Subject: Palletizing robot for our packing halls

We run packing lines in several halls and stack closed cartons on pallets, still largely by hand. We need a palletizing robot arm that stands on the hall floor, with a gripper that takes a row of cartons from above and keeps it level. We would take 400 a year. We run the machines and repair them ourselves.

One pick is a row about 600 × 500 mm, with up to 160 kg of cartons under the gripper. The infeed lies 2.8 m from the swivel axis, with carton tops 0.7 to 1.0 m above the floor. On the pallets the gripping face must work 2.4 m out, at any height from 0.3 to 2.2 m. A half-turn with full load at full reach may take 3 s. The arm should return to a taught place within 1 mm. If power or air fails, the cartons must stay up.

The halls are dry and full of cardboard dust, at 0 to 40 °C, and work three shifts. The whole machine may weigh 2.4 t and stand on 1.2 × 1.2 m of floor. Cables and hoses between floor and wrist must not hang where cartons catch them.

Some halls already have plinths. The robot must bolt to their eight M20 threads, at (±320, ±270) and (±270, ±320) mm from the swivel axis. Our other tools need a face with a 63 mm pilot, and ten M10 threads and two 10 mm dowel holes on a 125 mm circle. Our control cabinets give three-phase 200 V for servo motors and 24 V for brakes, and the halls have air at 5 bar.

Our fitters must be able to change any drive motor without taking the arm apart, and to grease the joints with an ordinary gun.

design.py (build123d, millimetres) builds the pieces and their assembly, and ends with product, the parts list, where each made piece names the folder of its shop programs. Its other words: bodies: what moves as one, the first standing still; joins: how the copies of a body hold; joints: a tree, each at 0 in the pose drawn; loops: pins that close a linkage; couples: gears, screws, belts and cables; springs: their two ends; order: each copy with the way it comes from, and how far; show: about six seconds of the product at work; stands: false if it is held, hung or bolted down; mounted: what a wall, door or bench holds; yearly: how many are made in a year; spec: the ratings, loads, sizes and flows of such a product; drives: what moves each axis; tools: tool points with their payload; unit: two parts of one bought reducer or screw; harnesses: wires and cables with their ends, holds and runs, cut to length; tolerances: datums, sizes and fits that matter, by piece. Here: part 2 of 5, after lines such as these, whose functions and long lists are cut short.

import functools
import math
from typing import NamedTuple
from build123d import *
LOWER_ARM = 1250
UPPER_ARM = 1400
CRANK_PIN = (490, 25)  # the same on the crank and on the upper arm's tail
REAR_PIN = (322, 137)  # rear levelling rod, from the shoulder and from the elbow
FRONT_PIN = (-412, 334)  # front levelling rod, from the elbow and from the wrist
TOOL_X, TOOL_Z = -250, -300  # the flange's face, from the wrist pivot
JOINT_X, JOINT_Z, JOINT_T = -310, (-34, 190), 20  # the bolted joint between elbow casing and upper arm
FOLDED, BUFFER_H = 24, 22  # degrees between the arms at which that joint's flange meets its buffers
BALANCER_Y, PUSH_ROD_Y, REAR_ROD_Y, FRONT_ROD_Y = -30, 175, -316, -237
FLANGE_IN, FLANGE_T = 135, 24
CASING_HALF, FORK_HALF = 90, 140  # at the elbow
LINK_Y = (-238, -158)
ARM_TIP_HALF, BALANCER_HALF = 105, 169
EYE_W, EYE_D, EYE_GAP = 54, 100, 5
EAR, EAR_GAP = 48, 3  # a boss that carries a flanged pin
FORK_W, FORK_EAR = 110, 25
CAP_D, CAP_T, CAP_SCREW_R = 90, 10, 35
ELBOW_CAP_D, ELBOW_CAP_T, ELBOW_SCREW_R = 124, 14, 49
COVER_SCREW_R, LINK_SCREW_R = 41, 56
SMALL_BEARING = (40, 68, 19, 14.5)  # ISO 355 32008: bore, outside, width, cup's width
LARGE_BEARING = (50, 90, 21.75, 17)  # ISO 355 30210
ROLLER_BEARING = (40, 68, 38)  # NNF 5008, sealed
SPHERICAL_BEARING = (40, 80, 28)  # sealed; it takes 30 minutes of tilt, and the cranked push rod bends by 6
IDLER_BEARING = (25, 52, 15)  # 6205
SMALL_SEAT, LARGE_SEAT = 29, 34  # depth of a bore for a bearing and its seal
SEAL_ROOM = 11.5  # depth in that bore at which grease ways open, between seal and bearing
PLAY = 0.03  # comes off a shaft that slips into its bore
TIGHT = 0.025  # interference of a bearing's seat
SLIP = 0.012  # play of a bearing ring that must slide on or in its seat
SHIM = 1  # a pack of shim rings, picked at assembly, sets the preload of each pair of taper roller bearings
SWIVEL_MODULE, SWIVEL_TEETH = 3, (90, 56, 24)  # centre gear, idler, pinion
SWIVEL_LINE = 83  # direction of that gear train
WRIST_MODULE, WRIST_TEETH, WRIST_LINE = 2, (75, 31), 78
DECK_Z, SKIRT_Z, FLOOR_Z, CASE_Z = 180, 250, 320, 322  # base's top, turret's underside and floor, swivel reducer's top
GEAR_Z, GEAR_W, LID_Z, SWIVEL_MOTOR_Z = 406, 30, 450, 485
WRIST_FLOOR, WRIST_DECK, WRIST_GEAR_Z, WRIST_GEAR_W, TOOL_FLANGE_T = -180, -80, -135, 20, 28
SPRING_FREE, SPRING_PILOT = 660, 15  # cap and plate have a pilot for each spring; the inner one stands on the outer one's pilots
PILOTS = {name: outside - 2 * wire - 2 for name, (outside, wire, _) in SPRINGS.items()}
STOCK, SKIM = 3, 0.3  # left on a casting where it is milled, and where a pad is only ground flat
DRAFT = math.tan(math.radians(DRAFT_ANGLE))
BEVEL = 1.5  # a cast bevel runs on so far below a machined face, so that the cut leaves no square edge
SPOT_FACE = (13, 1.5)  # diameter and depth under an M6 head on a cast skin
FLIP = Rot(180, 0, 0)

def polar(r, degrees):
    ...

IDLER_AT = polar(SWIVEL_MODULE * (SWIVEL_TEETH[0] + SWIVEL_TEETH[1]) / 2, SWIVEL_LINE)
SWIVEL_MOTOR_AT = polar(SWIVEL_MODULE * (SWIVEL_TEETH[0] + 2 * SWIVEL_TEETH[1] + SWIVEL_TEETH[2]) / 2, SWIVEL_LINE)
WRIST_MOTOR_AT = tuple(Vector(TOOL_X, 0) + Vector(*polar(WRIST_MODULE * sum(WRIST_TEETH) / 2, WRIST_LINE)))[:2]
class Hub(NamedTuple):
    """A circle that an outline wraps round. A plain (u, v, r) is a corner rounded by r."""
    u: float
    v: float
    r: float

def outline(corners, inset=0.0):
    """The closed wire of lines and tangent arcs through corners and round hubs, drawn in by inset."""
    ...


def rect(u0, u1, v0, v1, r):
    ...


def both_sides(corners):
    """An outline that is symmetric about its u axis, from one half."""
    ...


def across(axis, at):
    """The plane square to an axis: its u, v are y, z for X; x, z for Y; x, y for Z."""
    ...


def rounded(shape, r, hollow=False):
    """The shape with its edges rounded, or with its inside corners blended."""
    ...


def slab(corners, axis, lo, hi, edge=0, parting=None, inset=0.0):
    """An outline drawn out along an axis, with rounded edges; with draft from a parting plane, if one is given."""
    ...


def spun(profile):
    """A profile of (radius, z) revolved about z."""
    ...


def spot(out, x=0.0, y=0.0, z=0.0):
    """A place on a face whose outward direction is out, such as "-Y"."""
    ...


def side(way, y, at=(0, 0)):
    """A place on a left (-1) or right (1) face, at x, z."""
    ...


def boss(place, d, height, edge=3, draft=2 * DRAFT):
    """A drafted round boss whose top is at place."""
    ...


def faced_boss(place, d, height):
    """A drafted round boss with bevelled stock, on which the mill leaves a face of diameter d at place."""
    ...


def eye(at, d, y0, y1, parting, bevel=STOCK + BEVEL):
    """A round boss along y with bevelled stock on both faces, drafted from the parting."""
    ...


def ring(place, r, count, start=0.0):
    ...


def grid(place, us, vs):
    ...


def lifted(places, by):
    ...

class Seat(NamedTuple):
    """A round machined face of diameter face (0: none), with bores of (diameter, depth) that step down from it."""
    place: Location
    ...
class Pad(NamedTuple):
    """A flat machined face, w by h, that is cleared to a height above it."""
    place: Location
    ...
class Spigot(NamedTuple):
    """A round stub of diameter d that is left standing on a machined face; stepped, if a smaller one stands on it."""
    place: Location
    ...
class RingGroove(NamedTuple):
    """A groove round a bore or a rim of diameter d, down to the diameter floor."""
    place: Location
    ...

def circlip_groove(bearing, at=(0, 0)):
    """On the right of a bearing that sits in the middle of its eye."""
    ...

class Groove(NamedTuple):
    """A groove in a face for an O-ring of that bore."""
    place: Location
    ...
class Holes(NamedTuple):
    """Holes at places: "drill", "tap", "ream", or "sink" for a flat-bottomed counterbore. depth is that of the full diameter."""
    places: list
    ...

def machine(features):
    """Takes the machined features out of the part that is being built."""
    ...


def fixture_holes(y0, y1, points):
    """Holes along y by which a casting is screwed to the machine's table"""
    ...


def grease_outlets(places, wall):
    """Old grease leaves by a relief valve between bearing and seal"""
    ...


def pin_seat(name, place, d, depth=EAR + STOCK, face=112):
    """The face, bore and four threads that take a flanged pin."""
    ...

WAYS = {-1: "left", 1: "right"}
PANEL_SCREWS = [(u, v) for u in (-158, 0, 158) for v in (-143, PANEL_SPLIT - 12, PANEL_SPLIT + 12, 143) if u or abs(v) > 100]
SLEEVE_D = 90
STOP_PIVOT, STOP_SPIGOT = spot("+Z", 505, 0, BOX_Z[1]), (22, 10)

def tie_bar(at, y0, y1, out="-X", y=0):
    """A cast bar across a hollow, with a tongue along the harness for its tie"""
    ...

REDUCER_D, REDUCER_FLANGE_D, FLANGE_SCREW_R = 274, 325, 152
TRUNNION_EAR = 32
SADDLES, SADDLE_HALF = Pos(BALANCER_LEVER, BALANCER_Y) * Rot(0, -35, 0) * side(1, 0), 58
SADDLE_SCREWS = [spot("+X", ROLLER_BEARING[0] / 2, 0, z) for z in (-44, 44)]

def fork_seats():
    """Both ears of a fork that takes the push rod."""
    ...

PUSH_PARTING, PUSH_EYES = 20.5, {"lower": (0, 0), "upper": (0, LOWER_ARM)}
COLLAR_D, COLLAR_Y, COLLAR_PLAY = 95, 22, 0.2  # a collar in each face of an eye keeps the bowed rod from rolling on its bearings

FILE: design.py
PUSH = {
    "fixture holes": fixture_holes(-35, 70, [(70, 160), (215, 300), (205, 930), (45, 1165)]),
    **{f"{n} {face} recess": Seat(side(w, w * EYE_W / 2, at), 116, ((COLLAR_D + 1, EYE_W / 2 - COLLAR_Y),)) for n, at in PUSH_EYES.items() for w, face in WAYS.items()},
    **{f"{n} bearing seat": Seat(side(1, COLLAR_Y, at), 0, ((SPHERICAL_BEARING[1] - TIGHT, COLLAR_Y + SPHERICAL_BEARING[2] / 2), (72, 2 * COLLAR_Y + 0.5))) for n, at in PUSH_EYES.items()},
    **{f"{n} circlip groove": circlip_groove(SPHERICAL_BEARING, at) for n, at in PUSH_EYES.items()},
}


@functools.cache
def push_rod_casting():
    """Bowed to pass the shoulder, and cranked outward right above its lower eye to pass the balancer's trunnion."""
    bow = [Hub(0, 0, 56), (92, 12, 80), (252, 285, 260), (246, 1020, 200), Hub(0, LOWER_ARM, 56), (40, 1010, 150), (40, 905, 50), (100, 850, 60), (106, 330, 260), (20, 120, 200)]
    crank = [(10, -25, 5), (10, 25, 5), (70, 25, 14), (122, 64, 50), (970, 64, 200), (1130, 25, 200), (1400, 25, 5), (1400, -25, 5), (1120, -25, 200), (960, 16, 200), (102, 16, 14), (48, -25, 10)]
    with BuildPart() as rod:
        add(rounded(slab(bow, "Y", -40, 80, parting=PUSH_PARTING) & Solid.revolve(Face(outline(crank)), 360, Axis.Y).rotate(Axis.Y, 150), 4))
        add([eye(at, 106, -EYE_W / 2, EYE_W / 2, PUSH_PARTING, bevel=0) for at in PUSH_EYES.values()])
        add(side(1, PUSH_PARTING, (100, 945)) * spun([(0, -50), (30, -50), (26, 0), (30, 60), (0, 60)]), mode=Mode.SUBTRACT)  # lifting eye
    return rod.part


def make_push_rod():
    with BuildPart() as rod:
        add(push_rod_casting())
        machine(PUSH)
    return rod.part


def rod_features(length, ways):
    """Each eye takes a seal, which stops on a lip, and two taper roller bearings from one side, and a cover on that side."""
    features = {"fixture holes": fixture_holes(-18, 18, [(0, z) for z in (160, length / 2, length - 160)])}
    outlets, floor = [], 4 + 2 * SMALL_BEARING[2]
    for name, z, w, out in zip(("first", "second"), (0, length), ways, ("-Z", "+Z")):
        outlets.append(spot(out, 0, w * (EYE_W / 2 - floor - 1), z) * Pos(0, 0, EYE_D / 2 + 1))
        mouth = side(w, w * EYE_W / 2, (0, z))
        features[f"{name} bearing seat"] = Seat(mouth, EYE_D + 8, ((SMALL_BEARING[1] - TIGHT, floor), (62, EYE_W - 2)))
        features[f"{name} back face"] = Seat(side(-w, -w * EYE_W / 2, (0, z)), EYE_D + 8, ((54, 3),))
        features[f"{name} cover threads"] = Holes(ring(mouth, COVER_SCREW_R, 4, 45), 6, 14, "tap")
    return features | grease_outlets(outlets, 20)


REAR_ROD, FRONT_ROD = rod_features(LOWER_ARM, (1, -1)), rod_features(UPPER_ARM, (-1, -1))


@functools.cache
def rod_casting(length):
    depth = {LOWER_ARM: 54, UPPER_ARM: 66}[length]
    half = [(20, 20, 8), (20, 85, 60), (depth / 2, 150, 60), (depth / 2, length - 150, 60), (20, length - 85, 60), (20, length - 20, 8)]
    with BuildPart() as rod:
        add(slab([*half, *((-u, v, r) for u, v, r in half[::-1])], "Y", -18, 18, 6, parting=0))
        add([eye((0, z), EYE_D + 2, -EYE_W / 2, EYE_W / 2, 0) for z in (0, length)])
    return rod.part


def make_rear_rod():
    with BuildPart() as rod:
        add(rod_casting(LOWER_ARM))
        machine(REAR_ROD)
    return rod.part


def make_front_rod():
    with BuildPart() as rod:
        add(rod_casting(UPPER_ARM))
        machine(FRONT_ROD)
    return rod.part


REAR_BOSS_Y = REAR_ROD_Y + EYE_W / 2 + EYE_GAP + EAR  # faces that the rod pins' flanges bear on
FRONT_BOSS_Y = FRONT_ROD_Y + EYE_W / 2 + EYE_GAP + EAR
LINK_PARTING = -185
LINK_FIXTURE_BOSS = side(1, -228, (245, 125))  # the drill starts square on the sloping neck
LINK = {
    "fixture holes": Holes([*(side(1, -160, p) for p in ((-325, 270), (-60, 85), (20, 190))), LINK_FIXTURE_BOSS], 8.5, 60),
    "outer bearing seat": Seat(side(-1, LINK_Y[0]), 150, ((LARGE_BEARING[1] - TIGHT, LARGE_SEAT), (80, 48))),
    "inner bearing seat": Seat(side(1, LINK_Y[1]), 150, ((LARGE_BEARING[1] - TIGHT, LARGE_SEAT),)),
    **pin_seat("rear pin", side(1, REAR_BOSS_Y, REAR_PIN), 45, EAR + 0.5),
    "rear back face": Seat(side(-1, REAR_BOSS_Y - EAR, REAR_PIN), 112),
    **pin_seat("front pin", side(1, FRONT_BOSS_Y, FRONT_PIN), 45),
    "cover threads": Holes(ring(side(-1, LINK_Y[0]), LINK_SCREW_R, 6), 6, 14, "tap"),
    **grease_outlets([spot("-Z", 0, LINK_Y[1] - SEAL_ROOM, -71)], 26),
}


@functools.cache
def elbow_link_casting():
    plate = [Hub(0, 0, 66), (170, 42, 150), (270, 92, 60), Hub(*REAR_PIN, 54), (255, 160, 60), (-150, 282, 300), (-335, 322, 80), Hub(*FRONT_PIN, 60), (-372, 232, 100)]
    step = [(-500, -203, 5), (80, -203, 40), (250, -282, 40), (400, -282, 5), (400, -238, 5), (255, -238, 40), (85, -161, 40), (-500, -161, 5)]
    with BuildPart() as link:
        add(rounded(slab(plate, "Y", -300, -140, parting=LINK_PARTING) & slab(step, "Z", -100, 450), 6))
        add(eye((0, 0), 142, *LINK_Y, LINK_PARTING))
        add([faced_boss(LINK[name].place, CAP_D, 11) for name in ("rear pin bore", "rear back face", "front pin bore")])
        add(boss(LINK_FIXTURE_BOSS, 18, 14, 1))
        add(slab([(-310, 242, 6), (-278, 221, 6), (-266, 239, 6), (-298, 260, 6)], "Y", -170, -157, 2))  # pad for a hose clip
    return link.part


def make_elbow_link():
    with BuildPart() as link:
        add(elbow_link_casting())
        machine(LINK)
    return link.part


# ======================================================================== Elbow casing and upper arm
JOINT_FLANGE = rect(-86, 86, *JOINT_Z, 14)
JOINT_SCREWS = [(y, z) for y in (-64, -32, 0, 32, 64) for z in (-21, 177)]
JOINT_DOWELS = [(-48, -8), (48, 165)]
JOINT_WASHER = (13, 24, 2.5)  # ISO 7089 M12, 300 HV
ELBOW_NIPPLES = [spot("-Z", 0, w * (CASING_HALF - SEAL_ROOM), -67) for w in WAYS]
CASING_PLUGS = [side(1, 85, (x, 122)) for x in (-48, 12)]  # they close the core's vents
CASING_DRESS = grid(spot("+Z", z=185), (-130, 10), (-45, 45))  # threads for a dress pack, kept clean by short screws
SIDE_HATCH = side(1, 83, (-190, 88))
SIDE_HATCH_SCREWS = (-68, 68), (-52, 52)
CASING_TIE, UPPER_TIE = (-292, 50), (-1265, -8)
BULKHEAD_X, BULKHEAD_WINDOW = (90, 99), rect(-35, 35, 40, 130, 30)  # behind the bearings, it hands them the twist of the offset push rod; the core runs through its window
CASING = {
    "fixture holes": Holes([side(w, y + w * half, at) for y, half, at in ((0, 86, (-90, 15)), (0, 86, (-90, 140)), (PUSH_ROD_Y, FORK_W / 2, (450, 98))) for w in WAYS], 8.5, 30),
    **{f"{n} bearing seat": Seat(side(w, w * CASING_HALF), 140, ((LARGE_BEARING[1] - TIGHT, LARGE_SEAT), (80, LARGE_SEAT + 3), (41, LARGE_SEAT + 11))) for w, n in WAYS.items()},
    **fork_seats(),
    **{f"{n} joint face": Pad(spot("-X", JOINT_X, y, 78), w, 250) for n, y, w in (("left", -15, 170), ("right", 85, 40))},
    "joint threads": Holes([spot("-X", JOINT_X, y, z) for y, z in JOINT_SCREWS], 12, 26, "tap"),
    "dowel holes": Holes([spot("-X", JOINT_X, y, z) for y, z in JOINT_DOWELS], 10, 10, "ream"),
    "plug threads": Holes(CASING_PLUGS, 10, 14, "tap"),
    "dress threads": Holes(CASING_DRESS, 6, 13, "tap"),
    "grease ways": Holes(ELBOW_NIPPLES, 5, 24),
    "nipple threads": Holes(ELBOW_NIPPLES, 6, 9, "tap"),
    "hatch threads": Holes(grid(SIDE_HATCH, *SIDE_HATCH_SCREWS), 6, 12, "tap"),
}


@functools.cache
def elbow_casing_casting():
    profile = [(JOINT_X - 40, -26, 16), (150, -30, 100), (215, -14, 100), (400, -18, 100), Hub(*CRANK_PIN, 60), (405, 160, 120), (280, 185, 200), (JOINT_X - 40, 185, 16)]
    y0, y1 = PUSH_ROD_Y - FORK_W / 2, PUSH_ROD_Y + FORK_W / 2
    plan = [(-400, -85, 15), (190, -85, 60), (425, y0, 40), (600, y0, 15), (600, y1 - 1, 15), (375, y1 - 1, 50), (205, 85, 40), (-400, 85, 15)]
    with BuildPart() as casing:
        add(rounded(slab(profile, "Y", -120, 260) & slab(plan, "Z", -100, 250), 11))
        split(bisect_by=across("X", JOINT_X))
        add(slab(JOINT_FLANGE, "X", JOINT_X - STOCK, JOINT_X + 36))
        add(slab(rect(-222, -176, 28, 74, 8), "Y", -92, -80, 3))  # pad for a dress pack
        # hollow as far as the tail, open below for the harness
        rooms = (slab(profile, "Y", -120, 260, inset=11) & slab(plan, "Z", -100, 250, inset=11)) - slab(JOINT_FLANGE, "X", *BULKHEAD_X)
        cored = slab([(-400, 4, 5), (-272, 4, 5), (-272, -100, 5), (366, -100, 5), (366, 250, 5), (-272, 250, 5), (-272, 150, 5), (-400, 150, 5)], "Y", -120, 260)
        add([*(rounded(room, 4) & cored for room in rooms.solids()), slab(BULKHEAD_WINDOW, "X", *BULKHEAD_X)], mode=Mode.SUBTRACT)
        add([boss(side(w, w * (CASING_HALF + STOCK)), 132, 47, 0) for w in WAYS])
        add(slab(rect(-268, 85, -46, 46, 45), "Z", -80, 10), mode=Mode.SUBTRACT)
        add(SIDE_HATCH * slab(rect(-84, 84, -68, 68, 16), "Z", -19, 0))
        add([SIDE_HATCH * slab(rect(-u, u, -v, v, 16), "Z", z, 10) for u, v, z in ((82, 66, 0), (56, 42, -30))], mode=Mode.SUBTRACT)
        add(tie_bar(CASING_TIE, -80, 80, "+X"))
        # fork for the push rod
        add(boss(side(1, y1 + STOCK, CRANK_PIN), 96, 10, 0))
        add(slab([(225, -50, 5), (620, -50, 5), (620, 250, 5), (398, 250, 5), (398, 55, 40)], "Y", y0 + FORK_EAR, y1 - FORK_EAR), mode=Mode.SUBTRACT)
        add([CASING["fork bore"].cored(5), *(CASING[f"{n} bearing seat"].cored(5) for n in WAYS.values())], mode=Mode.SUBTRACT)
    return casing.part


def make_elbow_casing():
    with BuildPart() as casing:
        add(elbow_casing_casting())
        machine(CASING)
    return casing.part


UPPER_WALL = 10
UPPER_FORK_X, UPPER_WINDOW = -1295, rect(-50, 50, -28, 48, 34)  # an end wall keeps the box square at the fork's root; the harness runs through its window
UPPER_SIDE = [(-270, -4, 24), (-270, 164, 24), (-1130, 82, 900), Hub(-UPPER_ARM, 0, 60), (-810, -35, 60), (-750, -17, 60)]
UPPER_PLAN = both_sides([(-200, 82, 15), (-1060, 66, 400), (-1310, ARM_TIP_HALF - 2, 80), (-1500, ARM_TIP_HALF - 2, 15)])
UPPER_TOP = Plane((UPPER_SIDE[1][0], 0, UPPER_SIDE[1][1]), (UPPER_SIDE[1][0] - UPPER_SIDE[2][0], 0, UPPER_SIDE[1][1] - UPPER_SIDE[2][1]), (0, -1, 0)).location
UPPER_DRESS_Y = 35
UPPER_DRESS = grid(UPPER_TOP * Rot(-90, 0, 0) * Pos(0, 0, -DRAFT * UPPER_DRESS_Y), (-290, -800), (-UPPER_DRESS_Y, UPPER_DRESS_Y))
UPPER = {
    "fixture holes": fixture_holes(-104, 104, [(-321, 135), (-321, 22), (-1335, 38), (-1335, -34)]),
    **{f"{n} bearing seat": Seat(side(w, w * ARM_TIP_HALF, (-UPPER_ARM, 0)), 104, ((SMALL_BEARING[1] - TIGHT, SMALL_SEAT), (60, SMALL_SEAT + 3))) for w, n in WAYS.items()},
    **{f"{n} joint face": Pad(spot("+X", JOINT_X, w * 48, 78), 100, 250) for w, n in WAYS.items()},
    "joint holes": Holes([spot("+X", JOINT_X, y, z) for y, z in JOINT_SCREWS], 13.5, JOINT_T + 1),
    "dowel holes": Holes([spot("+X", JOINT_X, y, z) for y, z in JOINT_DOWELS], 10, 10, "ream"),
    "dress screw seats": Holes(UPPER_DRESS, *SPOT_FACE, "sink"),
    "dress threads": Holes(UPPER_DRESS, 6, 13, "tap"),
    **{f"{n} screw face": Pad(spot("-X", JOINT_X - JOINT_T, 0, z), 190, 34) for n, z in (("lower", -25), ("upper", 181))},
    **grease_outlets([spot("-X", -UPPER_ARM - 58, w * (ARM_TIP_HALF - SEAL_ROOM)) for w in WAYS], 24),
}


@functools.cache
def upper_arm_skin():
    with BuildPart() as arm:
        add(rounded(slab(UPPER_SIDE, "Y", -120, 120, parting=0) & slab(UPPER_PLAN, "Z", -100, 200), 13))
        split(bisect_by=across("X", JOINT_X), keep=Keep.BOTTOM)
        add(slab(JOINT_FLANGE, "X", JOINT_X - JOINT_T - SKIM, JOINT_X + STOCK))
        add([boss(side(w, w * (ARM_TIP_HALF + STOCK), (-UPPER_ARM, 0)), 90, 12, 0) for w in WAYS])
    return arm.part


@functools.cache
def upper_arm_room():
    with BuildPart() as room:
        inside = slab(UPPER_SIDE, "Y", -120, 120, inset=UPPER_WALL + 1) & slab(UPPER_PLAN, "Z", -100, 200, inset=UPPER_WALL)
        add(rounded(inside & slab(rect(-120, 120, -100, 200, 5), "X", UPPER_FORK_X + UPPER_WALL, -200), 6))
        add(slab(rect(-1500, UPPER_FORK_X, -64, 64, 30), "Z", -100, 100))
        add(slab(UPPER_WINDOW, "X", -UPPER_ARM, UPPER_TIE[0]))
        add([UPPER[f"{n} bearing seat"].cored() for n in WAYS.values()])
        add(tie_bar(UPPER_TIE, -100, 100), mode=Mode.SUBTRACT)
    return room.part


def make_upper_arm():
    with BuildPart() as arm:
        add(upper_arm_skin())
        add(upper_arm_room(), mode=Mode.SUBTRACT)
        machine(UPPER)
    return arm.part


# ======================================================================== Wrist housing
class Motor(NamedTuple):
    """A servo motor's sizes: square flange, pilot, O-ring, screw circle and thread, shaft, key, and where stator, brake and encoder end."""
    square: float
    pilot: float
    o_ring: int
    screw_r: float
    screw: int
    shaft: float
    shaft_l: float
    key: tuple
    ends: tuple


LARGE_MOTOR = Motor(180, 114.3, 125, 100, 12, 35, 79, (10, 8, 50), (195, 262, 305))
SMALL_MOTOR = Motor(130, 110, 115, 72.5, 8, 22, 55, (6, 6, 32), (100, 148, 182))
WRIST_HALF = ARM_TIP_HALF + EAR_GAP + EAR
WRIST_WALL_Y = -128  # inner face of the tall wall
WRIST_SLEEVE_D, WRIST_SCREW_R = 60, 98
JUNCTION_X, JUNCTION_Z = -275, 115
JUNCTION_SCREWS = grid(side(1, WRIST_WALL_Y, (JUNCTION_X, JUNCTION_Z - 15)), (-79, 79), (0,))
VALVE_PAD = spot("-X", -430, -146, 178)
VALVE_SCREWS = grid(Pos(), (0,), (-66, 66))
WRIST_TIE = (-120, -42)
WRIST_PORTS = ring(spot("+Z", TOOL_X, 0, WRIST_DECK - 7), 62, 2)
WRIST_INLET = side(1, WRIST_MOTOR_AT[1] + 67, (WRIST_MOTOR_AT[0], -106))
UNION_PIN = spot("+Z", TOOL_X, -60, WRIST_DECK - 6)  # it holds the rotary union's torque arm


def motor_fixing(place, motor):
    """The threads are blind, so that no grease passes the O-ring by."""
    return {"motor groove": Groove(place, motor.o_ring), "motor threads": Holes(ring(place, motor.screw_r, 4, 45), motor.screw, 15, "tap")}


def motor_seat(place, motor):
    return {"motor face": Pad(place, motor.square + 34, motor.square + 34), "motor pilot": Seat(place, 0, ((motor.pilot, 6),)), **motor_fixing(place, motor)}


WRIST = {
    "fixture holes": Holes([*(side(w, w * 165, p) for w in WAYS for p in ((10, -80), (-75, -100))), side(-1, -165, (-335, 160)), side(-1, -165, (-320, -20))], 8.5, 60),
    "floor fixture holes": Holes([spot("+Z", x, y, WRIST_FLOOR + 40) for x, y in ((-345, -95), (-340, 100), (-150, -105), (-125, 100), (-125, 50), (-125, 0))], 6.8, 42),
    **{k: v for w, n in WAYS.items() for k, v in pin_seat(f"{n} ear", side(w, w * WRIST_HALF), 50).items()},
    "horn face": Pad(side(1, FRONT_BOSS_Y, FRONT_PIN), 100, 96),
    "horn bore": Seat(side(-1, FRONT_BOSS_Y - EAR, FRONT_PIN), 112, ((45, EAR + STOCK + 1),)),
    **motor_seat(spot("+Z", *WRIST_MOTOR_AT, WRIST_DECK), SMALL_MOTOR),
    "horn threads": Holes(ring(side(1, FRONT_BOSS_Y, FRONT_PIN), CAP_SCREW_R, 4, 45), 8, 18, "tap"),
    "reducer seat": Seat(spot("-Z", TOOL_X, 0, WRIST_FLOOR), 226, ((170, 76), (80, WRIST_DECK - WRIST_FLOOR))),
    "plug seats": Holes(lifted(WRIST_PORTS, 1), 18, 1, "sink"),
    "grease ports": Holes(WRIST_PORTS, 10, 21, "tap"),
    "grease inlet": Holes([WRIST_INLET], 10, 31, "tap"),
    "union pin hole": Holes([UNION_PIN], 8, 11, "ream"),
    "dress threads": Holes([side(-1, 1 - WRIST_HALF, p) for p in ((-175, 108), (-146, 27), (-220, -58), (-170, -58))], 6, 12, "tap"),
    "junction threads": Holes(JUNCTION_SCREWS, 6, 12, "tap"),
    "valve threads": Holes([VALVE_PAD * p for p in VALVE_SCREWS], 6, 14, "tap"),
    "zero hole": Holes([spot("-X", -364, 0, WRIST_FLOOR + 20)], 6, 8, "ream"),
    "reducer threads": Holes(ring(spot("-Z", TOOL_X, 0, WRIST_FLOOR), WRIST_SCREW_R, 12, 15), 8, 22, "tap"),
}


@functools.cache
def wrist_housing_casting():
    wall = [Hub(0, 0, 60), (28, -80, 40), (-80, -178, 20), (-358, -178, 14), (-352, -25, 100), (-414, 104, 80), (-426, 255, 100), Hub(*FRONT_PIN, 50), (-285, 228, 200), (-120, 92, 200)]
    step = [(-WRIST_HALF + 1, -250, 5), (WRIST_WALL_Y, -250, 5), (WRIST_WALL_Y, 195, 40), (FRONT_BOSS_Y - 2, 270, 30), (FRONT_BOSS_Y - 2, 450, 5), (FRONT_BOSS_Y - EAR + 1, 450, 5), (FRONT_BOSS_Y - EAR + 1, 265, 40), (-WRIST_HALF + 1, 160, 60)]
    with BuildPart() as housing:
        # tall left wall with the horn, low right arm, and the floor between them
        add(rounded(slab(wall, "Y", -250, -100) & slab(step, "X", -500, 100), 6))
        add(slab(rect(-318, -254, 72, 136, 14), "Y", -WRIST_HALF - 5, -WRIST_HALF + 8, 3))
        add(VALVE_PAD * slab(rect(-22, 22, -78, 78, 8), "Z", -40, 0, 3))
        add(slab([Hub(0, 0, 58), (44, -92, 40), (-78, -176, 20), (-180, -176, 14), (-180, -125, 14), (-110, -85, 60)], "Y", WRIST_HALF - EAR + 4, WRIST_HALF - 1, 6))
        add([faced_boss(side(w, w * WRIST_HALF), 95, EAR) for w in WAYS])
        add(eye(FRONT_PIN, 93, FRONT_BOSS_Y - EAR, FRONT_BOSS_Y, FRONT_BOSS_Y - EAR / 2))
        add(slab([(-364, -148, 14), (-88, -148, 14), (-88, 148, 14), (-364, 148, 50)], "Z", WRIST_FLOOR + 1, WRIST_FLOOR + 40, 6))
        add(slab([(-105, -172, 8), (-78, -172, 8), (-12, -120, 8), (-22, -106, 8), (-105, -150, 8)], "Y", -140, 130))
        # gear dome, motor pad, reducer seat and a lug for the harness's tie
        add(boss(spot("+Z", TOOL_X, 0, WRIST_DECK - 6), 192, 60, 10))
        pad = slab(rect(-67, 67, -67, 67, 14), "Z", -162, WRIST_DECK + STOCK)
        add(Pos(*WRIST_MOTOR_AT) * pad.chamfer(STOCK + BEVEL, None, pad.edges().group_by(Axis.Z)[-1]))
        add(faced_boss(spot("-Z", TOOL_X, 0, WRIST_FLOOR), 216, 7))
        add(tie_bar(WRIST_TIE, -135, -40, y=-55))
        add([WRIST[n].cored(5) for n in ("reducer seat", "left ear bore", "right ear bore", "horn bore")], mode=Mode.SUBTRACT)
        add(boss(spot("-Z", *WRIST_MOTOR_AT, WRIST_DECK - 68), 79, 75, 0), mode=Mode.SUBTRACT)
    return housing.part


def make_wrist_housing():
    with BuildPart() as housing:
        add(wrist_housing_casting())
        machine(WRIST)
    return housing.part


# ======================================================================== Small castings of the drives and the balancer
FLANGE_SCREWS = ring(spot("+Z", z=FLANGE_T), FLANGE_SCREW_R, 16, 11.25)
FLANGE_PORTS = ring(spot("+Z", z=FLANGE_T), 100, 2, 90)
MOTOR_FLANGE = {
    "fixture holes": Holes(lifted(FLANGE_SCREWS[::4], STOCK), 8.5, 36),
    "inner fixture holes": Holes(lifted(FLANGE_PORTS, STOCK), 8.5, 36),  # they become the grease ports
    "reducer spigot": Spigot(spot("-Z"), 372, 240, 4),
    "motor pilot": Seat(spot("+Z", z=FLANGE_T), 262, ((LARGE_MOTOR.pilot, 6), (84, 28))),
    **motor_fixing(spot("+Z", z=FLANGE_T), LARGE_MOTOR),
    "screw holes": Holes(FLANGE_SCREWS, 13.5, FLANGE_T + 1),
    "screw seats": Holes(FLANGE_SCREWS, 20, 12, "sink"),
    "grease ports": Holes(FLANGE_PORTS, 10, 32, "tap"),
}


@functools.cache
def motor_flange_casting():
    return spun([(38, -STOCK), (107.5, -STOCK), (109, -4 - STOCK), (123, -4 - STOCK), (124, -STOCK), (176, -STOCK), (175, FLANGE_T - 5), (172, FLANGE_T - 2), (128, FLANGE_T - 2), (126, FLANGE_T + STOCK), (39, FLANGE_T + STOCK)])


def make_motor_flange():
    with BuildPart() as flange:
        add(motor_flange_casting())
        machine(MOTOR_FLANGE)
    return flange.part


GEAR_CASE_RIM = [Hub(0, 0, 166), Hub(*SWIVEL_MOTOR_AT, 84)]
GEAR_CASE_SCREWS = [polar(179, SWIVEL_LINE + a) for a in range(75, 286, 35)]
LID_LOBES = [tuple(Vector(*SWIVEL_MOTOR_AT) + Vector(*polar(81, a)))[:2] for a in (0, 90, 180)]  # their screws' pockets stay outside the motor's O-ring
LID_SCREWS = [polar(156, SWIVEL_LINE + a) for a in range(80, 281, 50)] + LID_LOBES
LID_DOWELS = [polar(156, SWIVEL_LINE + a) for a in (105, 255)]
LID_TOP, LID_SEAT, LID_PARTING = LID_Z + 25, LID_Z + 19, LID_Z + 17
BRACKET_AT, BRACKET_HOLES = spot("+Z", -90, -62, LID_TOP), ((-14, 14), (0,))
BRACKET_SCREWS = grid(BRACKET_AT, *BRACKET_HOLES)
SHROUD_HALF, SHROUD_SCREW_Y = 103, (-5, 45)
SHROUD_SCREWS = [spot(out, SWIVEL_MOTOR_AT[0] + w * SHROUD_HALF, SWIVEL_MOTOR_AT[1] + v, 474) for out, w in (("-X", -1), ("+X", 1)) for v in SHROUD_SCREW_Y]
GEAR_CASE = {
    "fixture holes": Holes([spot("+Z", *polar(179, SWIVEL_LINE + a), CASE_Z + 20) for a in (66, 127, 197, 294)], 8.5, 24),
    "foot": Seat(spot("-Z", z=CASE_Z), 404, ((300, 5),)),
    "rim": Pad(spot("+Z", 0, 133, LID_Z), 350, 616),
    "idler face": Seat(spot("+Z", *IDLER_AT, GEAR_Z - 6), 56),
    "idler seat": Holes([spot("+Z", *IDLER_AT, GEAR_Z - 6)], 25, 16, "ream"),
    "screw holes": Holes([spot("+Z", *p, CASE_Z + 20) for p in GEAR_CASE_SCREWS], 11, 21),
    "screw seats": Holes([spot("+Z", *p, CASE_Z + 20) for p in GEAR_CASE_SCREWS], 18, 2, "sink"),
    "lid threads": Holes([spot("+Z", *p, LID_Z) for p in LID_SCREWS], 8, 20, "tap"),
    "dowel holes": Holes([spot("+Z", *p, LID_Z) for p in LID_DOWELS], 8, 10, "ream"),
}

@functools.cache
def gear_case_casting():
    with BuildPart() as case:
        add(spun([(0, CASE_Z - STOCK), (195, CASE_Z - STOCK), (194, CASE_Z + 20), (167, CASE_Z + 20), (163, CASE_Z + 24), (163, 395), (0, 395)]))
        add(slab(GEAR_CASE_RIM, "Z", 382, LID_Z + STOCK))
        add([boss(spot("-Z", *p, 404), 26, LID_Z + STOCK - 404, 4, 0) for p in LID_LOBES])
        add([boss(spot("-Z", *at, 370), d, 14, 5) for at, d in ((IDLER_AT, 50), (SWIVEL_MOTOR_AT, 110))])
        add(slab([Hub(0, 0, 146), Hub(*IDLER_AT, 93), Hub(*SWIVEL_MOTOR_AT, 48), Hub(*IDLER_AT, 93)], "Z", 394, 480, 4), mode=Mode.SUBTRACT)
        add(boss(spot("+Z", z=400), 276, 90, 0), mode=Mode.SUBTRACT)
        add(boss(spot("+Z", *IDLER_AT, GEAR_Z - 6 + STOCK), 46, 12, 0))
        add([boss(p, 16, 12, 0, 0) for p in lifted(GEAR_CASE["fixture holes"].places, -14)], mode=Mode.SUBTRACT)
    return case.part


def make_gear_case():
    with BuildPart() as case:
        add(gear_case_casting())
        machine(GEAR_CASE)
    return case.part


LID_PORTS = [(95, -40), (-85, 60)]
LID = {
    "fixture holes": Holes([spot("-Z", *p, LID_Z) for p in (*LID_PORTS, *((SWIVEL_MOTOR_AT[0] + u, SWIVEL_MOTOR_AT[1] + 86) for u in (-88, 88)))], 8.5, 40),
    "screw holes": Holes([spot("+Z", *p, LID_SEAT) for p in LID_SCREWS], 9, 20),
    "underside": Pad(spot("-Z", 0, 138, LID_Z), 350, 626),
    "idler seat": Holes([spot("-Z", *IDLER_AT, LID_Z)], 20, 16, "ream"),
    **motor_seat(spot("+Z", *SWIVEL_MOTOR_AT, SWIVEL_MOTOR_Z), LARGE_MOTOR),
    "pinion bore": Seat(spot("-Z", *SWIVEL_MOTOR_AT, LID_Z), 0, ((84, 30),)),
    "sleeve bore": Seat(spot("-Z", z=LID_Z), 0, ((SLEEVE_D + 4, 13),)),
    "seal seat": Seat(spot("+Z", z=LID_TOP), 270, ((110, 13),)),
    "dowel holes": Holes([spot("-Z", *p, LID_Z) for p in LID_DOWELS], 8, 11, "ream"),
    "bracket threads": Holes(BRACKET_SCREWS, 8, 14, "tap"),
    "shroud threads": Holes(SHROUD_SCREWS, 6, 14, "tap"),
    "grease ports": Holes([spot("+Z", *p, LID_TOP) for p in LID_PORTS], 10, 30, "tap"),
}


@functools.cache
def gear_lid_casting():
    with BuildPart() as lid:
        add(slab(GEAR_CASE_RIM, "Z", LID_Z - STOCK, LID_TOP - 2, parting=LID_PARTING))
        add(boss(spot("+Z", z=LID_TOP + STOCK), 262, 8, 0))
        add(Pos(*SWIVEL_MOTOR_AT) * slab(rect(-SHROUD_HALF, SHROUD_HALF, -91, 101, 16), "Z", LID_Z - STOCK, SWIVEL_MOTOR_Z + STOCK, parting=LID_PARTING))
        add([boss(spot(out, *at, LID_PARTING), d, 25, 0) for at, d in (((0, 0), 85), (SWIVEL_MOTOR_AT, 75)) for out in ("-Z", "+Z")], mode=Mode.SUBTRACT)
        add(boss(spot("+Z", *IDLER_AT, 482), 44, 12))
        add([boss(p * FLIP, 18, 10, 0) for p in lifted(LID["fixture holes"].places, -5)], mode=Mode.SUBTRACT)
        add([boss(spot("-Z", *p, LID_SEAT), 17 if math.hypot(*p) > 200 else 26, 22, 0) for p in LID_SCREWS], mode=Mode.SUBTRACT)
    return lid.part


def make_gear_lid():
    with BuildPart() as lid:
        add(gear_lid_casting())
        machine(LID)
    return lid.part


BALANCER_FRONT, BALANCER_END, BALANCER_BORE, BALANCER_CAP_T = -400, 225, 262, 25  # along its axis, from the trunnions
BALANCER_FLANGE = rect(-142, 142, -142, 142, 34)
BALANCER_SCREWS = (-115, 115)
BALANCER_ROD_D, BALANCER_ROD_L, BALANCER_EYE_L = 40, 600, 95
GUIDE_BORE, GUIDE_X, GUIDE_RING = 260, (30, 194), (2.5, 15)  # the land on which the spring plate's ring slides
END_COVER_T, END_COVER_LOBES = 5, [polar(54, a) for a in (60, 180, 300)]
END_COVER_SCREWS = [spot("+X", BALANCER_END, *p) for p in END_COVER_LOBES]
BALANCER_CASE = {
    "fixture holes": Holes(grid(spot("-X", BALANCER_FRONT - STOCK), BALANCER_SCREWS, BALANCER_SCREWS), 8.5, 40),
    "mouth": Pad(spot("-X", BALANCER_FRONT), 304, 304),
    **{f"{n} bearing seat": Seat(side(w, w * BALANCER_HALF), 116, ((SMALL_BEARING[1] - TIGHT, SMALL_SEAT), (60, SMALL_SEAT + 2))) for w, n in WAYS.items()},
    "cap threads": Holes(grid(spot("-X", BALANCER_FRONT), BALANCER_SCREWS, BALANCER_SCREWS), 16, 38, "tap"),
    "cover threads": Holes(END_COVER_SCREWS, 6, 18, "tap"),
    "lifting eyes": Holes(grid(spot("+X", -14), (-91, 91), (132,)), 16, 20),
    **grease_outlets([spot("-Z", 0, w * (BALANCER_HALF - SEAL_ROOM), -51) for w in WAYS], 17),
}


@functools.cache
def balancer_case_skin():
    with BuildPart() as case:
        add(boss(spot("+X", BALANCER_END + 3), 287, BALANCER_END - BALANCER_FRONT, 26, 0))
        add(boss(spot("-X", BALANCER_END), 220, 10, 0) & slab(rect(-150, 150, -84, 150, 5), "X", 0, 300), mode=Mode.SUBTRACT)  # recess with a level ledge
        add(slab(BALANCER_FLANGE, "X", BALANCER_FRONT - STOCK, BALANCER_FRONT + 32))
        add([boss(side(w, w * (BALANCER_HALF + STOCK)), 100, 50, 0) for w in WAYS])
        add([boss(p * FLIP, 18, 10, 0, 0) for p in lifted(BALANCER_CASE["fixture holes"].places, -8)], mode=Mode.SUBTRACT)
        # a band, with ribs below and above, the upper one with two lifting eyes
        add(spot("+X") * spun([(140, -40), (147, -32), (147, -16), (140, -8)]))
        add([slab(rect(-34, -14, z0, z1, 7), "Y", -half, half, 4, parting=0) for z0, z1, half in ((-152, -60, 75), (50, 152, 109))])
    return case.part


def balancer_case_room(stock=0.0):
    r, land, end, (x0, x1) = BALANCER_BORE / 2, GUIDE_BORE / 2 - stock, BALANCER_END - 14, GUIDE_X
    return spot("+X") * spun([(0, BALANCER_FRONT - 60), (r, BALANCER_FRONT - 60), (r, x0 - 4), (land, x0 + 4 * stock), (land, x1), (r, x1), (r, end - 14), (r - 14, end), (34, end), (34, end + 70), (0, end + 70)])


def make_balancer_case():
    with BuildPart() as case:
        add(balancer_case_skin())
        add(balancer_case_room(), mode=Mode.SUBTRACT)
        machine(BALANCER_CASE)
    return case.part


END_COVER_HOLES = [spot("+Z", *p, END_COVER_T) for p in END_COVER_LOBES]
BALANCER_COVER = {"back": Pad(spot("-Z"), 150, 150), "screw seats": Holes(END_COVER_HOLES, *SPOT_FACE, "sink"), "screw holes": Holes(END_COVER_HOLES, 6.6, END_COVER_T + 1)}


@functools.cache
def balancer_cover_casting():
    lobes = [corner for k, lobe in enumerate(END_COVER_LOBES) for corner in (Hub(*lobe, 12), (*polar(41, 120 * (k + 1)), 60))]
    with BuildPart() as cover:
        add(slab(lobes, "Z", -SKIM, END_COVER_T, parting=-SKIM))
        add(boss(spot("+Z", z=END_COVER_T + 7), 52, 8))
    return cover.part


def make_balancer_cover():
    with BuildPart() as cover:
        add(balancer_cover_casting())
        machine(BALANCER_COVER)
    return cover.part


CAP_HOLES = grid(spot("+Z", z=BALANCER_CAP_T + 2), BALANCER_SCREWS, BALANCER_SCREWS)
BUSH_D, BUSH_L, WIPER_W = 50, 35, 5
CAP_BOSS = spot("+Z", z=BUSH_L + WIPER_W - 5)
CAP_VENTS = ring(CAP_BOSS, 46, 4, 45)
BALANCER_CAP = {
    "fixture holes": Holes(CAP_VENTS, 6.8, 46),  # they also vent the case
    "vent threads": Holes(CAP_VENTS, 8, 10, "tap"),
    "inner pilot": Spigot(spot("-Z", z=-5 - SPRING_PILOT), PILOTS["outer"] + 12, PILOTS["inner"], SPRING_PILOT),
    "outer pilot": Spigot(spot("-Z", z=-5), BALANCER_BORE + 10, PILOTS["outer"], SPRING_PILOT, stepped=True),
    "spigot": Spigot(spot("-Z"), 392, BALANCER_BORE - 2, 5, stepped=True),
    "bush seat": Seat(spot("-Z", z=-5), 74, ((BUSH_D, BUSH_L + WIPER_W + 0.5),)),
    "screw holes": Holes(CAP_HOLES, 17.5, 28),
    "screw seats": Holes(CAP_HOLES, 28, 2, "sink"),
}


@functools.cache
def balancer_cap_casting():
    with BuildPart() as cap:
        add(slab(BALANCER_FLANGE, "Z", -STOCK, BALANCER_CAP_T + 2, parting=-STOCK))
        add(boss(CAP_BOSS, 114, 10, 2))
        seat, outer, inner = (-5 - STOCK - k * SPRING_PILOT for k in range(3))
        small, large = (PILOTS[name] / 2 + STOCK for name in ("inner", "outer"))
        add(spun([(0, 0), (0, inner), (small, inner), (small + 1, outer), (large, outer), (large + 1, seat), (133, seat), (134, 0)]))
        add(slab(rect(-41, 41, -41, 41, 9), "Z", inner, seat, parting=inner), mode=Mode.SUBTRACT)
    return cap.part


def make_balancer_cap():
    with BuildPart() as cap:
        add(balancer_cap_casting())
        machine(BALANCER_CAP)
    return cap.part


BALANCER_EYE = {
    "bearing seat": Seat(side(1, EYE_W / 2), 104, ((ROLLER_BEARING[1] - TIGHT, (EYE_W + ROLLER_BEARING[2]) / 2), (61, EYE_W + 1))),
    "rod seat": Pad(spot("+X", BALANCER_EYE_L), 80, 80),
    "rod thread": Holes([spot("+X", BALANCER_EYE_L)], 24, 38, "tap"),
    "circlip groove": circlip_groove(ROLLER_BEARING),
    "grease way": Holes([spot("+Z", z=47)], 5, 14),  # it meets the groove round the bearing's outer ring
    "nipple thread": Holes([spot("+Z", z=47)], 6, 7, "tap"),
}


@functools.cache
def balancer_eye_casting():
    with BuildPart() as head:
        add(slab([Hub(0, 0, 47), (52, -27, 30), (BALANCER_EYE_L + STOCK, -27, 8), (BALANCER_EYE_L + STOCK, 27, 8), (52, 27, 30)], "Y", -EYE_W / 2, EYE_W / 2 - 1, 3, parting=0))
        add(boss(side(1, EYE_W / 2 + STOCK), 85, 8, 0))
    return head.part


def make_balancer_eye():
    with BuildPart() as head:
        add(balancer_eye_casting())
        machine(BALANCER_EYE)
    return head.part


# ======================================================================== Turned pieces
class Turned(NamedTuple):
    """A turned piece from z = start upward: outside and bore are (diameter, z where it ends); every edge has a lead-in."""
    start: float
    outside: tuple
    bore: tuple = ()
    holes: dict = {}
    lead: float = 0.6

    def steps(self, sizes, way):
        """The (radius, z) points of the outside (way 1) or the bore (way -1), from the bottom up."""
        points, z, c = [], self.start, self.lead
        for k, (d, to) in enumerate(sizes):
            r = d / 2
            free_below = d and (k == 0 or way * (d - sizes[k - 1][0]) > 2 * c)
            free_above = d and (k == len(sizes) - 1 or way * (d - sizes[k + 1][0]) > 2 * c)
            points += [(r - way * c, z), (r, z + c)] if free_below else [(r, z)]
            points += [(r, to - c), (r - way * c, to)] if free_above else [(r, to)]
            z = to
        return points

    def profile(self):
        return self.steps(self.outside, 1) + self.steps(self.bore or ((0, self.outside[-1][1]),), -1)[::-1]


def turned(piece):
    with BuildPart() as part:
        with BuildSketch(Plane.XZ):
            Polygon(*piece.profile(), align=None)
        revolve(axis=Axis.Z)
        machine(piece.holes)
    return part.part


class Countersink(NamedTuple):
    """A hole for a countersunk screw ISO 10642 M10."""
    place: Location
    depth: float
    d: float = 11
    head: float = 22.4

    def cut(self):
        return [self.place * spun([(0, 0), (self.head / 2, 0), (self.d / 2, (self.d - self.head) / 2), (self.d / 2, -self.depth), (0, -self.depth)])]


def end_thread(out, z):
    return {"end thread": Holes([spot(out, z=z)], 10, 20, "tap")}


def grease_way(top, length):
    """A bore right through a stub pin to the back of its bearing; its thread takes a plug, a grease gun or a puller"""
    return end_thread("+Z", top) | {"grease way": Holes([spot("+Z", z=top)], 8.5, top + length)}


def nipple_thread(z):
    return {"nipple thread": Holes([spot("+Z", z=z)], 6, 15, "tap")}


CAP_HOLES_4 = {"screw holes": Holes(ring(spot("+Z", z=CAP_T), CAP_SCREW_R, 4, 45), 9, CAP_T)}
ELBOW_HOLES = {"screw holes": Holes(ring(spot("+Z", z=ELBOW_CAP_T), ELBOW_SCREW_R, 6), 9, ELBOW_CAP_T), "screw seats": Holes(ring(spot("+Z", z=ELBOW_CAP_T), ELBOW_SCREW_R, 6), 15, 6, "sink")}
WASHER_T, CLAMP_GAP = 9, 0.5  # a pin ends so far short of its washer, which thus clamps
SMALL_JOURNAL, LARGE_JOURNAL = SMALL_BEARING[0] + TIGHT, LARGE_BEARING[0] + TIGHT
SMALL_SLIDE, LARGE_SLIDE = SMALL_BEARING[0] - SLIP, LARGE_BEARING[0] - SLIP  # a pin that carries its shim draws out of its cone by hand
EYE_BEARINGS = EAR + EYE_GAP + EYE_W - 4 - 2 * SMALL_BEARING[2]  # depths under a pin's flange at which its bearings begin
STUB_BEARING = EAR + EAR_GAP + SMALL_SEAT - SMALL_BEARING[2]
ELBOW_BEARING = FORK_HALF - CASING_HALF + LARGE_SEAT - LARGE_BEARING[2]
FORK_BEARING = (FORK_W - EYE_W) / 2
LINK_CUPS = (-LINK_Y[1] - FORK_HALF + LARGE_SEAT, -LINK_Y[0] - FORK_HALF - LARGE_SEAT)  # above the link shaft's seat
ROD_PIN_L = EYE_BEARINGS + 2 * SMALL_BEARING[2] - CLAMP_GAP
LINK_SHAFT_L = LINK_CUPS[1] + LARGE_BEARING[2] - SHIM
CENTRE_BOSS = 2  # the raised middle of a pin's flange
ELBOW_STUB = ((LARGE_SLIDE, SHIM - ELBOW_BEARING), (70 - PLAY, 0), (ELBOW_CAP_D, ELBOW_CAP_T))
ELBOW_PIN_L = ELBOW_BEARING + 20
# The link shaft runs on through the elbow casing, and a screw draws the elbow pin against its end: the bearings' thrust stays in the shaft
ELBOW_TIE, ELBOW_TIE_SINK = spot("+Z", z=ELBOW_CAP_T + CENTRE_BOSS), 19

ROD_PIN = Turned(-ROD_PIN_L, ((SMALL_JOURNAL, -EYE_BEARINGS), (45 - PLAY, 0), (CAP_D, CAP_T)), holes=CAP_HOLES_4 | end_thread("-Z", -ROD_PIN_L))
STUB_PIN = Turned(-STUB_BEARING - SMALL_BEARING[2], ((SMALL_SLIDE, SHIM - STUB_BEARING), (50 - PLAY, 0), (CAP_D, CAP_T)), holes=CAP_HOLES_4 | grease_way(CAP_T, STUB_BEARING + SMALL_BEARING[2]))
TRUNNION_BEARING = STUB_BEARING - EAR + TRUNNION_EAR
TRUNNION_PIN = Turned(-TRUNNION_BEARING - SMALL_BEARING[2], ((SMALL_SLIDE, SHIM - TRUNNION_BEARING), (50 - PLAY, 0), (CAP_D + 6, CAP_T + 2), (46, CAP_T + 2 + CENTRE_BOSS)),
                      holes=CAP_HOLES_4 | grease_way(CAP_T + 2 + CENTRE_BOSS, TRUNNION_BEARING + SMALL_BEARING[2]) | {"screw seats": Holes(lifted(CAP_HOLES_4["screw holes"].places, 2), 15, 7, "sink")})
FORK_PIN = Turned(-105, ((SMALL_JOURNAL, -FORK_BEARING), (50 - PLAY, 0), (CAP_D, CAP_T), (52, CAP_T + CENTRE_BOSS)), holes=CAP_HOLES_4 | end_thread("-Z", -105))
FORK_SLEEVE = Turned(FORK_BEARING + EYE_W, ((50 - PLAY, 111), (70, 115)), ((SMALL_JOURNAL + PLAY, 106), (0, 115)), {"screw hole": Countersink(spot("+Z", z=115), WASHER_T)})
THRUST_COLLAR = Turned(SPHERICAL_BEARING[2] / 2, ((50, COLLAR_Y + COLLAR_PLAY), (COLLAR_D, EYE_W / 2)), ((SMALL_JOURNAL + 2 * PLAY, EYE_W / 2),))
ELBOW_PIN = Turned(-ELBOW_PIN_L, (*ELBOW_STUB, (76, ELBOW_TIE.position.Z)),
                   holes=ELBOW_HOLES | {"tie hole": Holes([ELBOW_TIE], 17.5, ELBOW_TIE.position.Z + ELBOW_PIN_L), "tie seat": Holes([ELBOW_TIE], 26, ELBOW_TIE_SINK, "sink")})
LINK_SHAFT = Turned(ELBOW_PIN_L - 2 * FORK_HALF, ((40, -ELBOW_PIN_L), *ELBOW_STUB, (70 - PLAY, LINK_CUPS[0] - LARGE_BEARING[2]), (LARGE_JOURNAL, LINK_SHAFT_L)),
                    holes=ELBOW_HOLES | end_thread("+Z", LINK_SHAFT_L) | {"tie end thread": Holes([spot("-Z", z=ELBOW_PIN_L - 2 * FORK_HALF)], 16, 36, "tap")})
PIN_SHOULDER, PIN_COLLAR, SADDLE_SINK = ROLLER_BEARING[2] / 2, ROLLER_BEARING[2] / 2 + 10, 4
BALANCER_PIN = Turned(-SADDLE_HALF, ((SMALL_SLIDE, -PIN_COLLAR), (48, -PIN_SHOULDER), (SMALL_JOURNAL, PIN_COLLAR), (SMALL_SLIDE, SADDLE_HALF)),
                      holes={"screw holes": Holes(SADDLE_SCREWS, 13.5, ROLLER_BEARING[0]), "screw seats": Holes(SADDLE_SCREWS, 20, SADDLE_SINK, "sink")})
BALANCER_SLEEVE = Turned(PIN_SHOULDER, ((48, PIN_COLLAR),), ((ROLLER_BEARING[0], PIN_COLLAR),))  # pressed on, it keeps the eye's bearing against the pin's collar
END_WASHER = Turned(0, ((48, WASHER_T),), holes={"screw hole": Countersink(spot("+Z", z=WASHER_T), WASHER_T)})
LINK_WASHER = END_WASHER._replace(outside=((62, WASHER_T),))
EYE_COVER = Turned(SHIM - 4, ((SMALL_BEARING[1] - 0.05, 0), (98, 11), (20, 14)), ((56, 6.5), (0, 14)), {"screw holes": Holes(ring(spot("+Z", z=11), COVER_SCREW_R, 4, 45), 6.6, 11)} | nipple_thread(14))
LINK_COVER = Turned(-2, ((LARGE_BEARING[1] - 0.05, 0), (130, 11)), holes={"screw holes": Holes(ring(spot("+Z", z=11), LINK_SCREW_R, 6), 6.6, 11)} | nipple_thread(11))
SLEEVE_TOP = 551  # it guards the harness up to the clamp
SWIVEL_SLEEVE = Turned(134, ((SLEEVE_D + 0.1, SLEEVE_TOP),), ((80, SLEEVE_TOP),), lead=1.5)
UNION_Z, UNION_SCREWS = 236, [Rot(0, 0, a) * spot("+X", WRIST_SLEEVE_D / 2 + 0.04, 0, -8) for a in (120, 180)]  # the sleeve's top carries the rotary union
WRIST_SLEEVE = Turned(16, ((WRIST_SLEEVE_D + 0.08, UNION_Z),), ((52, UNION_Z),), {"screw holes": Holes([Pos(0, 0, UNION_Z) * p for p in UNION_SCREWS], 4.5, 5)}, lead=1)
TOOL_PLACES = ring(spot("-Z"), 62.5, 12)
TOOL_THREADS, TOOL_DOWELS = [p for k, p in enumerate(TOOL_PLACES) if k % 6], TOOL_PLACES[::6]
TOOL_SCREW_R = 46
TOOL_FLANGE = Turned(0, ((160, TOOL_FLANGE_T), (76 - PLAY, TOOL_FLANGE_T + 3)), ((63, 8), (52, WRIST_SLEEVE.start), (WRIST_SLEEVE_D, TOOL_FLANGE_T + 3)), {
    "screw holes": Holes(ring(spot("-Z"), TOOL_SCREW_R, 12, 15), 9, TOOL_FLANGE_T), "screw seats": Holes(ring(spot("-Z"), TOOL_SCREW_R, 12, 15), 15, 10, "sink"),
    "tool threads": Holes(TOOL_THREADS, 10, 16, "tap"), "dowel holes": Holes(TOOL_DOWELS, 10, 8, "ream"), "zero hole": Holes([spot("-X", -80, 0, 19)], 6, 8, "ream")})
IDLER_SHAFT = Turned(-21, ((25.04, -6), (32, 0), (IDLER_BEARING[0] - SLIP, LID_Z - GEAR_Z - 2), (20 - PLAY, LID_Z - GEAR_Z + 15)))
IDLER_SPACER = Turned(GEAR_W, ((32, LID_Z - GEAR_Z - 0.3),), ((25.2, LID_Z - GEAR_Z - 0.3),))
GUIDE_BUSH = Turned(-BUSH_L, ((BUSH_D, 0), (65, 5)), ((BALANCER_ROD_D, 5),))
# A fully threaded screw in the rod's end draws the springs from their free length until the plate seats, and lets them go again.
# The eye bears on the cap meanwhile, so the case goes on and comes off without load. Backed off by 40, the screw slackens the rod in place.
ROD_FLATS = {f"{name} flat": Pad(spot(out, 18 * w, 0, 400), 70, 30) for name, out, w in (("first", "+X", 1), ("second", "-X", -1))}  # for a 36 spanner
BALANCER_ROD = Turned(-35, ((24, -6), (21, 0), (BALANCER_ROD_D - 0.15, BALANCER_ROD_L)), holes={"draw thread": Holes([spot("+Z", z=BALANCER_ROD_L)], 20, 128, "tap")} | ROD_FLATS, lead=1.5)
SPRING_PLATE_T = 24
SPRING_PLATE = Turned(-2 * SPRING_PILOT, ((PILOTS["inner"], -SPRING_PILOT), (PILOTS["outer"], 0), (GUIDE_BORE - 2, SPRING_PLATE_T)), ((BALANCER_ROD_D, 0), (21, SPRING_PLATE_T)), {
    "ring groove": RingGroove(Pos(0, 0, 4.4), GUIDE_BORE - 2, GUIDE_BORE - 2 * GUIDE_RING[0], GUIDE_RING[1] + 0.2),
    "air holes": Holes(ring(spot("+Z", z=SPRING_PLATE_T), 42, 4), 16, SPRING_PLATE_T + 2 * SPRING_PILOT)})
STOP_BUSH = Turned(0.5 - STOP_SPIGOT[1], ((STOP_SPIGOT[0] - PLAY, 0), (27.7, 26), (38, 30)), ((13, 30),))
BUFFER = Turned(0, ((56, BUFFER_H),), ((10.5, 5), (18, BUFFER_H)), lead=2)


def make_rod_pin():
    return turned(ROD_PIN)


def make_stub_pin():
    return turned(STUB_PIN)


def make_trunnion_pin():
    return turned(TRUNNION_PIN)


def make_stop_pivot():
    return turned(STOP_BUSH)


def make_fork_pin():
    return turned(FORK_PIN)


def make_fork_sleeve():
    return turned(FORK_SLEEVE)


def make_thrust_collar():
    return turned(THRUST_COLLAR)


def make_elbow_pin():
    return turned(ELBOW_PIN)


def make_link_shaft():
    return turned(LINK_SHAFT)


def make_balancer_pin():
    return turned(BALANCER_PIN)


def make_balancer_sleeve():
    return turned(BALANCER_SLEEVE)


def make_end_washer():
    return turned(END_WASHER)


def make_link_washer():
    return turned(LINK_WASHER)


def make_eye_cover():
    return turned(EYE_COVER)


def make_link_cover():
    return turned(LINK_COVER)


def make_swivel_sleeve():
    return turned(SWIVEL_SLEEVE)


def make_wrist_sleeve():
    return turned(WRIST_SLEEVE)


def make_tool_flange():
    return turned(TOOL_FLANGE)


def make_idler_shaft():
    return turned(IDLER_SHAFT)


def make_idler_spacer():
    return turned(IDLER_SPACER)


def make_guide_bush():
    return turned(GUIDE_BUSH)


def make_balancer_rod():
    return turned(BALANCER_ROD)


def make_spring_plate():
    return turned(SPRING_PLATE)


def make_buffer():
    return turned(BUFFER)


# ======================================================================== Gears
BACKLASH = 0.12


class Gear(NamedTuple):
    """Spur teeth from z = 0 to width on a turned blank; keyway is (width, reach from the axis), to DIN 6885."""
    module: float
    teeth: int
    width: float
    hub: tuple
    bore: tuple
    holes: dict = {}
    keyway: tuple = ()

    @property
    def blank(self):
        return Turned(0, ((self.module * (self.teeth + 2), self.width), *self.hub), self.bore, self.holes, 0.4)


def toothed(gear):
    pitch, pressure = gear.module * gear.teeth / 2, math.radians(20)
    base, root, tip = pitch * math.cos(pressure), pitch - 1.25 * gear.module, pitch + gear.module + 0.6

    def flank(r, way):
        """A point on the side of the gap that follows the tooth on +x."""
        roll = math.acos(min(base / r, 1))
        half = math.pi / 2 / gear.teeth + BACKLASH / 2 / pitch - (math.tan(pressure) - pressure) + (math.tan(roll) - roll)
        return polar(r, 180 / gear.teeth + way * math.degrees(half))

    start = max(base, root + 0.3 * gear.module)
    with BuildPart() as wheel:
        add(turned(gear.blank))
        with BuildSketch(mode=Mode.PRIVATE) as gap:
            with BuildLine():
                for way in (-1, 1):
                    ThreePointArc(flank(start, way), flank(pitch, way), flank(tip, way))
                Polyline(flank(start, -1), flank(root, -1), flank(root, 1), flank(start, 1))
                Line(flank(tip, -1), flank(tip, 1))
            make_face()
        with BuildSketch():
            add([Rot(0, 0, 360 * k / gear.teeth) * gap.sketch for k in range(gear.teeth)])
        extrude(amount=gear.width, dir=(0, 0, 1), mode=Mode.SUBTRACT)
        if gear.keyway:
            Box(gear.keyway[1], gear.keyway[0], 200, align=(Align.MIN, Align.CENTER, Align.CENTER), mode=Mode.SUBTRACT)
    return wheel.part


SWIVEL_GEAR = Gear(SWIVEL_MODULE, SWIVEL_TEETH[0], GEAR_W, (), ((102, GEAR_W),), {"screw holes": Holes(ring(spot("+Z", z=GEAR_W), 61, 6), 9, GEAR_W)})
IDLER_GEAR = Gear(SWIVEL_MODULE, SWIVEL_TEETH[1], GEAR_W, ((70, GEAR_W + 4),), ((IDLER_BEARING[1] - 0.015, GEAR_W), (46, GEAR_W + 4)))
SWIVEL_PINION = Gear(SWIVEL_MODULE, SWIVEL_TEETH[2], GEAR_W + 2, ((56, 70),), ((LARGE_MOTOR.shaft, 70),), keyway=(10, 20.8))
WRIST_GEAR = Gear(WRIST_MODULE, WRIST_TEETH[0], WRIST_GEAR_W, (), ((68, WRIST_GEAR_W),), {"screw holes": Holes(ring(spot("+Z", z=WRIST_GEAR_W), 41.5, 6), 6.6, WRIST_GEAR_W)})
WRIST_PINION = Gear(WRIST_MODULE, WRIST_TEETH[1], WRIST_GEAR_W + 2, ((40, 46),), ((SMALL_MOTOR.shaft, 46),), keyway=(6, 13.8))


def make_swivel_gear():
    return toothed(SWIVEL_GEAR)


def make_idler_gear():
    return toothed(IDLER_GEAR)


def make_swivel_pinion():
    return toothed(SWIVEL_PINION)


def make_wrist_gear():
    return toothed(WRIST_GEAR)


def make_wrist_pinion():
    return toothed(WRIST_PINION)


# ======================================================================== Sheet and plate
K_FACTOR = 0.38
PLATE_EDGE, SHEET_EDGE = 0.5, 0.3  # chamfers on blanks that are too large to tumble


class Sheet(NamedTuple):
    """A flat blank: holes are (u, v, diameter), windows outlines; a bend (from, to, 90 or -90) folds what lies to its left, on a radius of one thickness."""
    t: float
    edge: list
    holes: tuple = ()
    windows: tuple = ()
    bends: tuple = ()
    broken: float = 0  # chamfer round the outline, on both faces


def allowance(t):
    return math.pi / 2 * (1 + K_FACTOR) * t


def bend_line(outside, t):
    """Where the bend line lies in the flat, for a flange whose outer face stands at outside."""
    return outside - 2 * t + allowance(t) / 2


def folded(sheet):
    t, zone = sheet.t, allowance(sheet.t)
    with BuildPart() as part:
        with BuildSketch():
            add(Face(outline(sheet.edge)))
            for window in sheet.windows:
                add(Face(outline(window)), mode=Mode.SUBTRACT)
            for u, v, d in sheet.holes:
                with Locations((u, v)):
                    Circle(d / 2, mode=Mode.SUBTRACT)
        extrude(amount=t)
        if sheet.broken:
            chamfer([edge for face in part.faces().filter_by(Axis.Z) for edge in face.outer_wire().edges()], sheet.broken)
        for a, b, angle in sheet.bends:
            line = Plane((*a, 0), Vector(*b) - Vector(*a), (0, 0, 1)).location * Pos(0, -zone / 2)
            hinge = Axis((0, 0, 2 * t if angle > 0 else -t), (angle, 0, 0)).located(line)
            beyond = Solid.make_box(2000, 1000, 2000, Plane((-1000, 0, -1000)))
            flange = (part.part & (line * Pos(0, zone) * beyond)).solid().translate(Plane(line).y_dir * -zone).rotate(hinge, 90)
            section = line * Face(Wire.make_polygon([(0, 0, 0), (math.dist(a, b), 0, 0), (math.dist(a, b), 0, t), (0, 0, t)]))
            if sheet.broken:
                section = section.chamfer_2d(sheet.broken, sheet.broken, section.vertices())
            add(line * beyond, mode=Mode.SUBTRACT)
            add([Solid.revolve(section, 90, hinge), flange])
    return part.part


def drilled(sheet, features):
    with BuildPart() as part:
        add(folded(sheet))
        machine(features)
    return part.part


def corner_holes(us, vs, d, at=(0, 0)):
    return [(at[0] + u, at[1] + v, d) for u in us for v in vs]


HEAVY_SOCKETS = {"Power": ((-70, -102), 130, 108), "Auxiliary": ((-86, -20), 103, 82), "Encoder": ((27, -20), 83, 60)}  # housings 24 B, 16 B and 10 B: place on the plate, screw spacing, cut-out
USER_SOCKET, PLATE_EARTH = (45, -95), spot("-Z", 0, -61)
AIR_PORTS = [(u, v + 36 * k) for k in range(3) for u, v in ((100, -100), (132, -82))]
BOARD_AT, BOARD_SIZE, BOARD_T, BOARD_HOLES = (0, 80), (130, 80), 1.6, ((-59, 0, 59), (-34, 34))
CELLS_AT, CELL_PEGS = [(-56, 18), (4, 18)], [(2.75, 6), (49.25, -6)]  # AA cell holders 2460
PANEL_T, PANEL_HALF, PANEL_HOLES, SOCKET_ROWS = 4, 155, [(u, v, 6.6) for u, v in PANEL_SCREWS], (-16, 16)
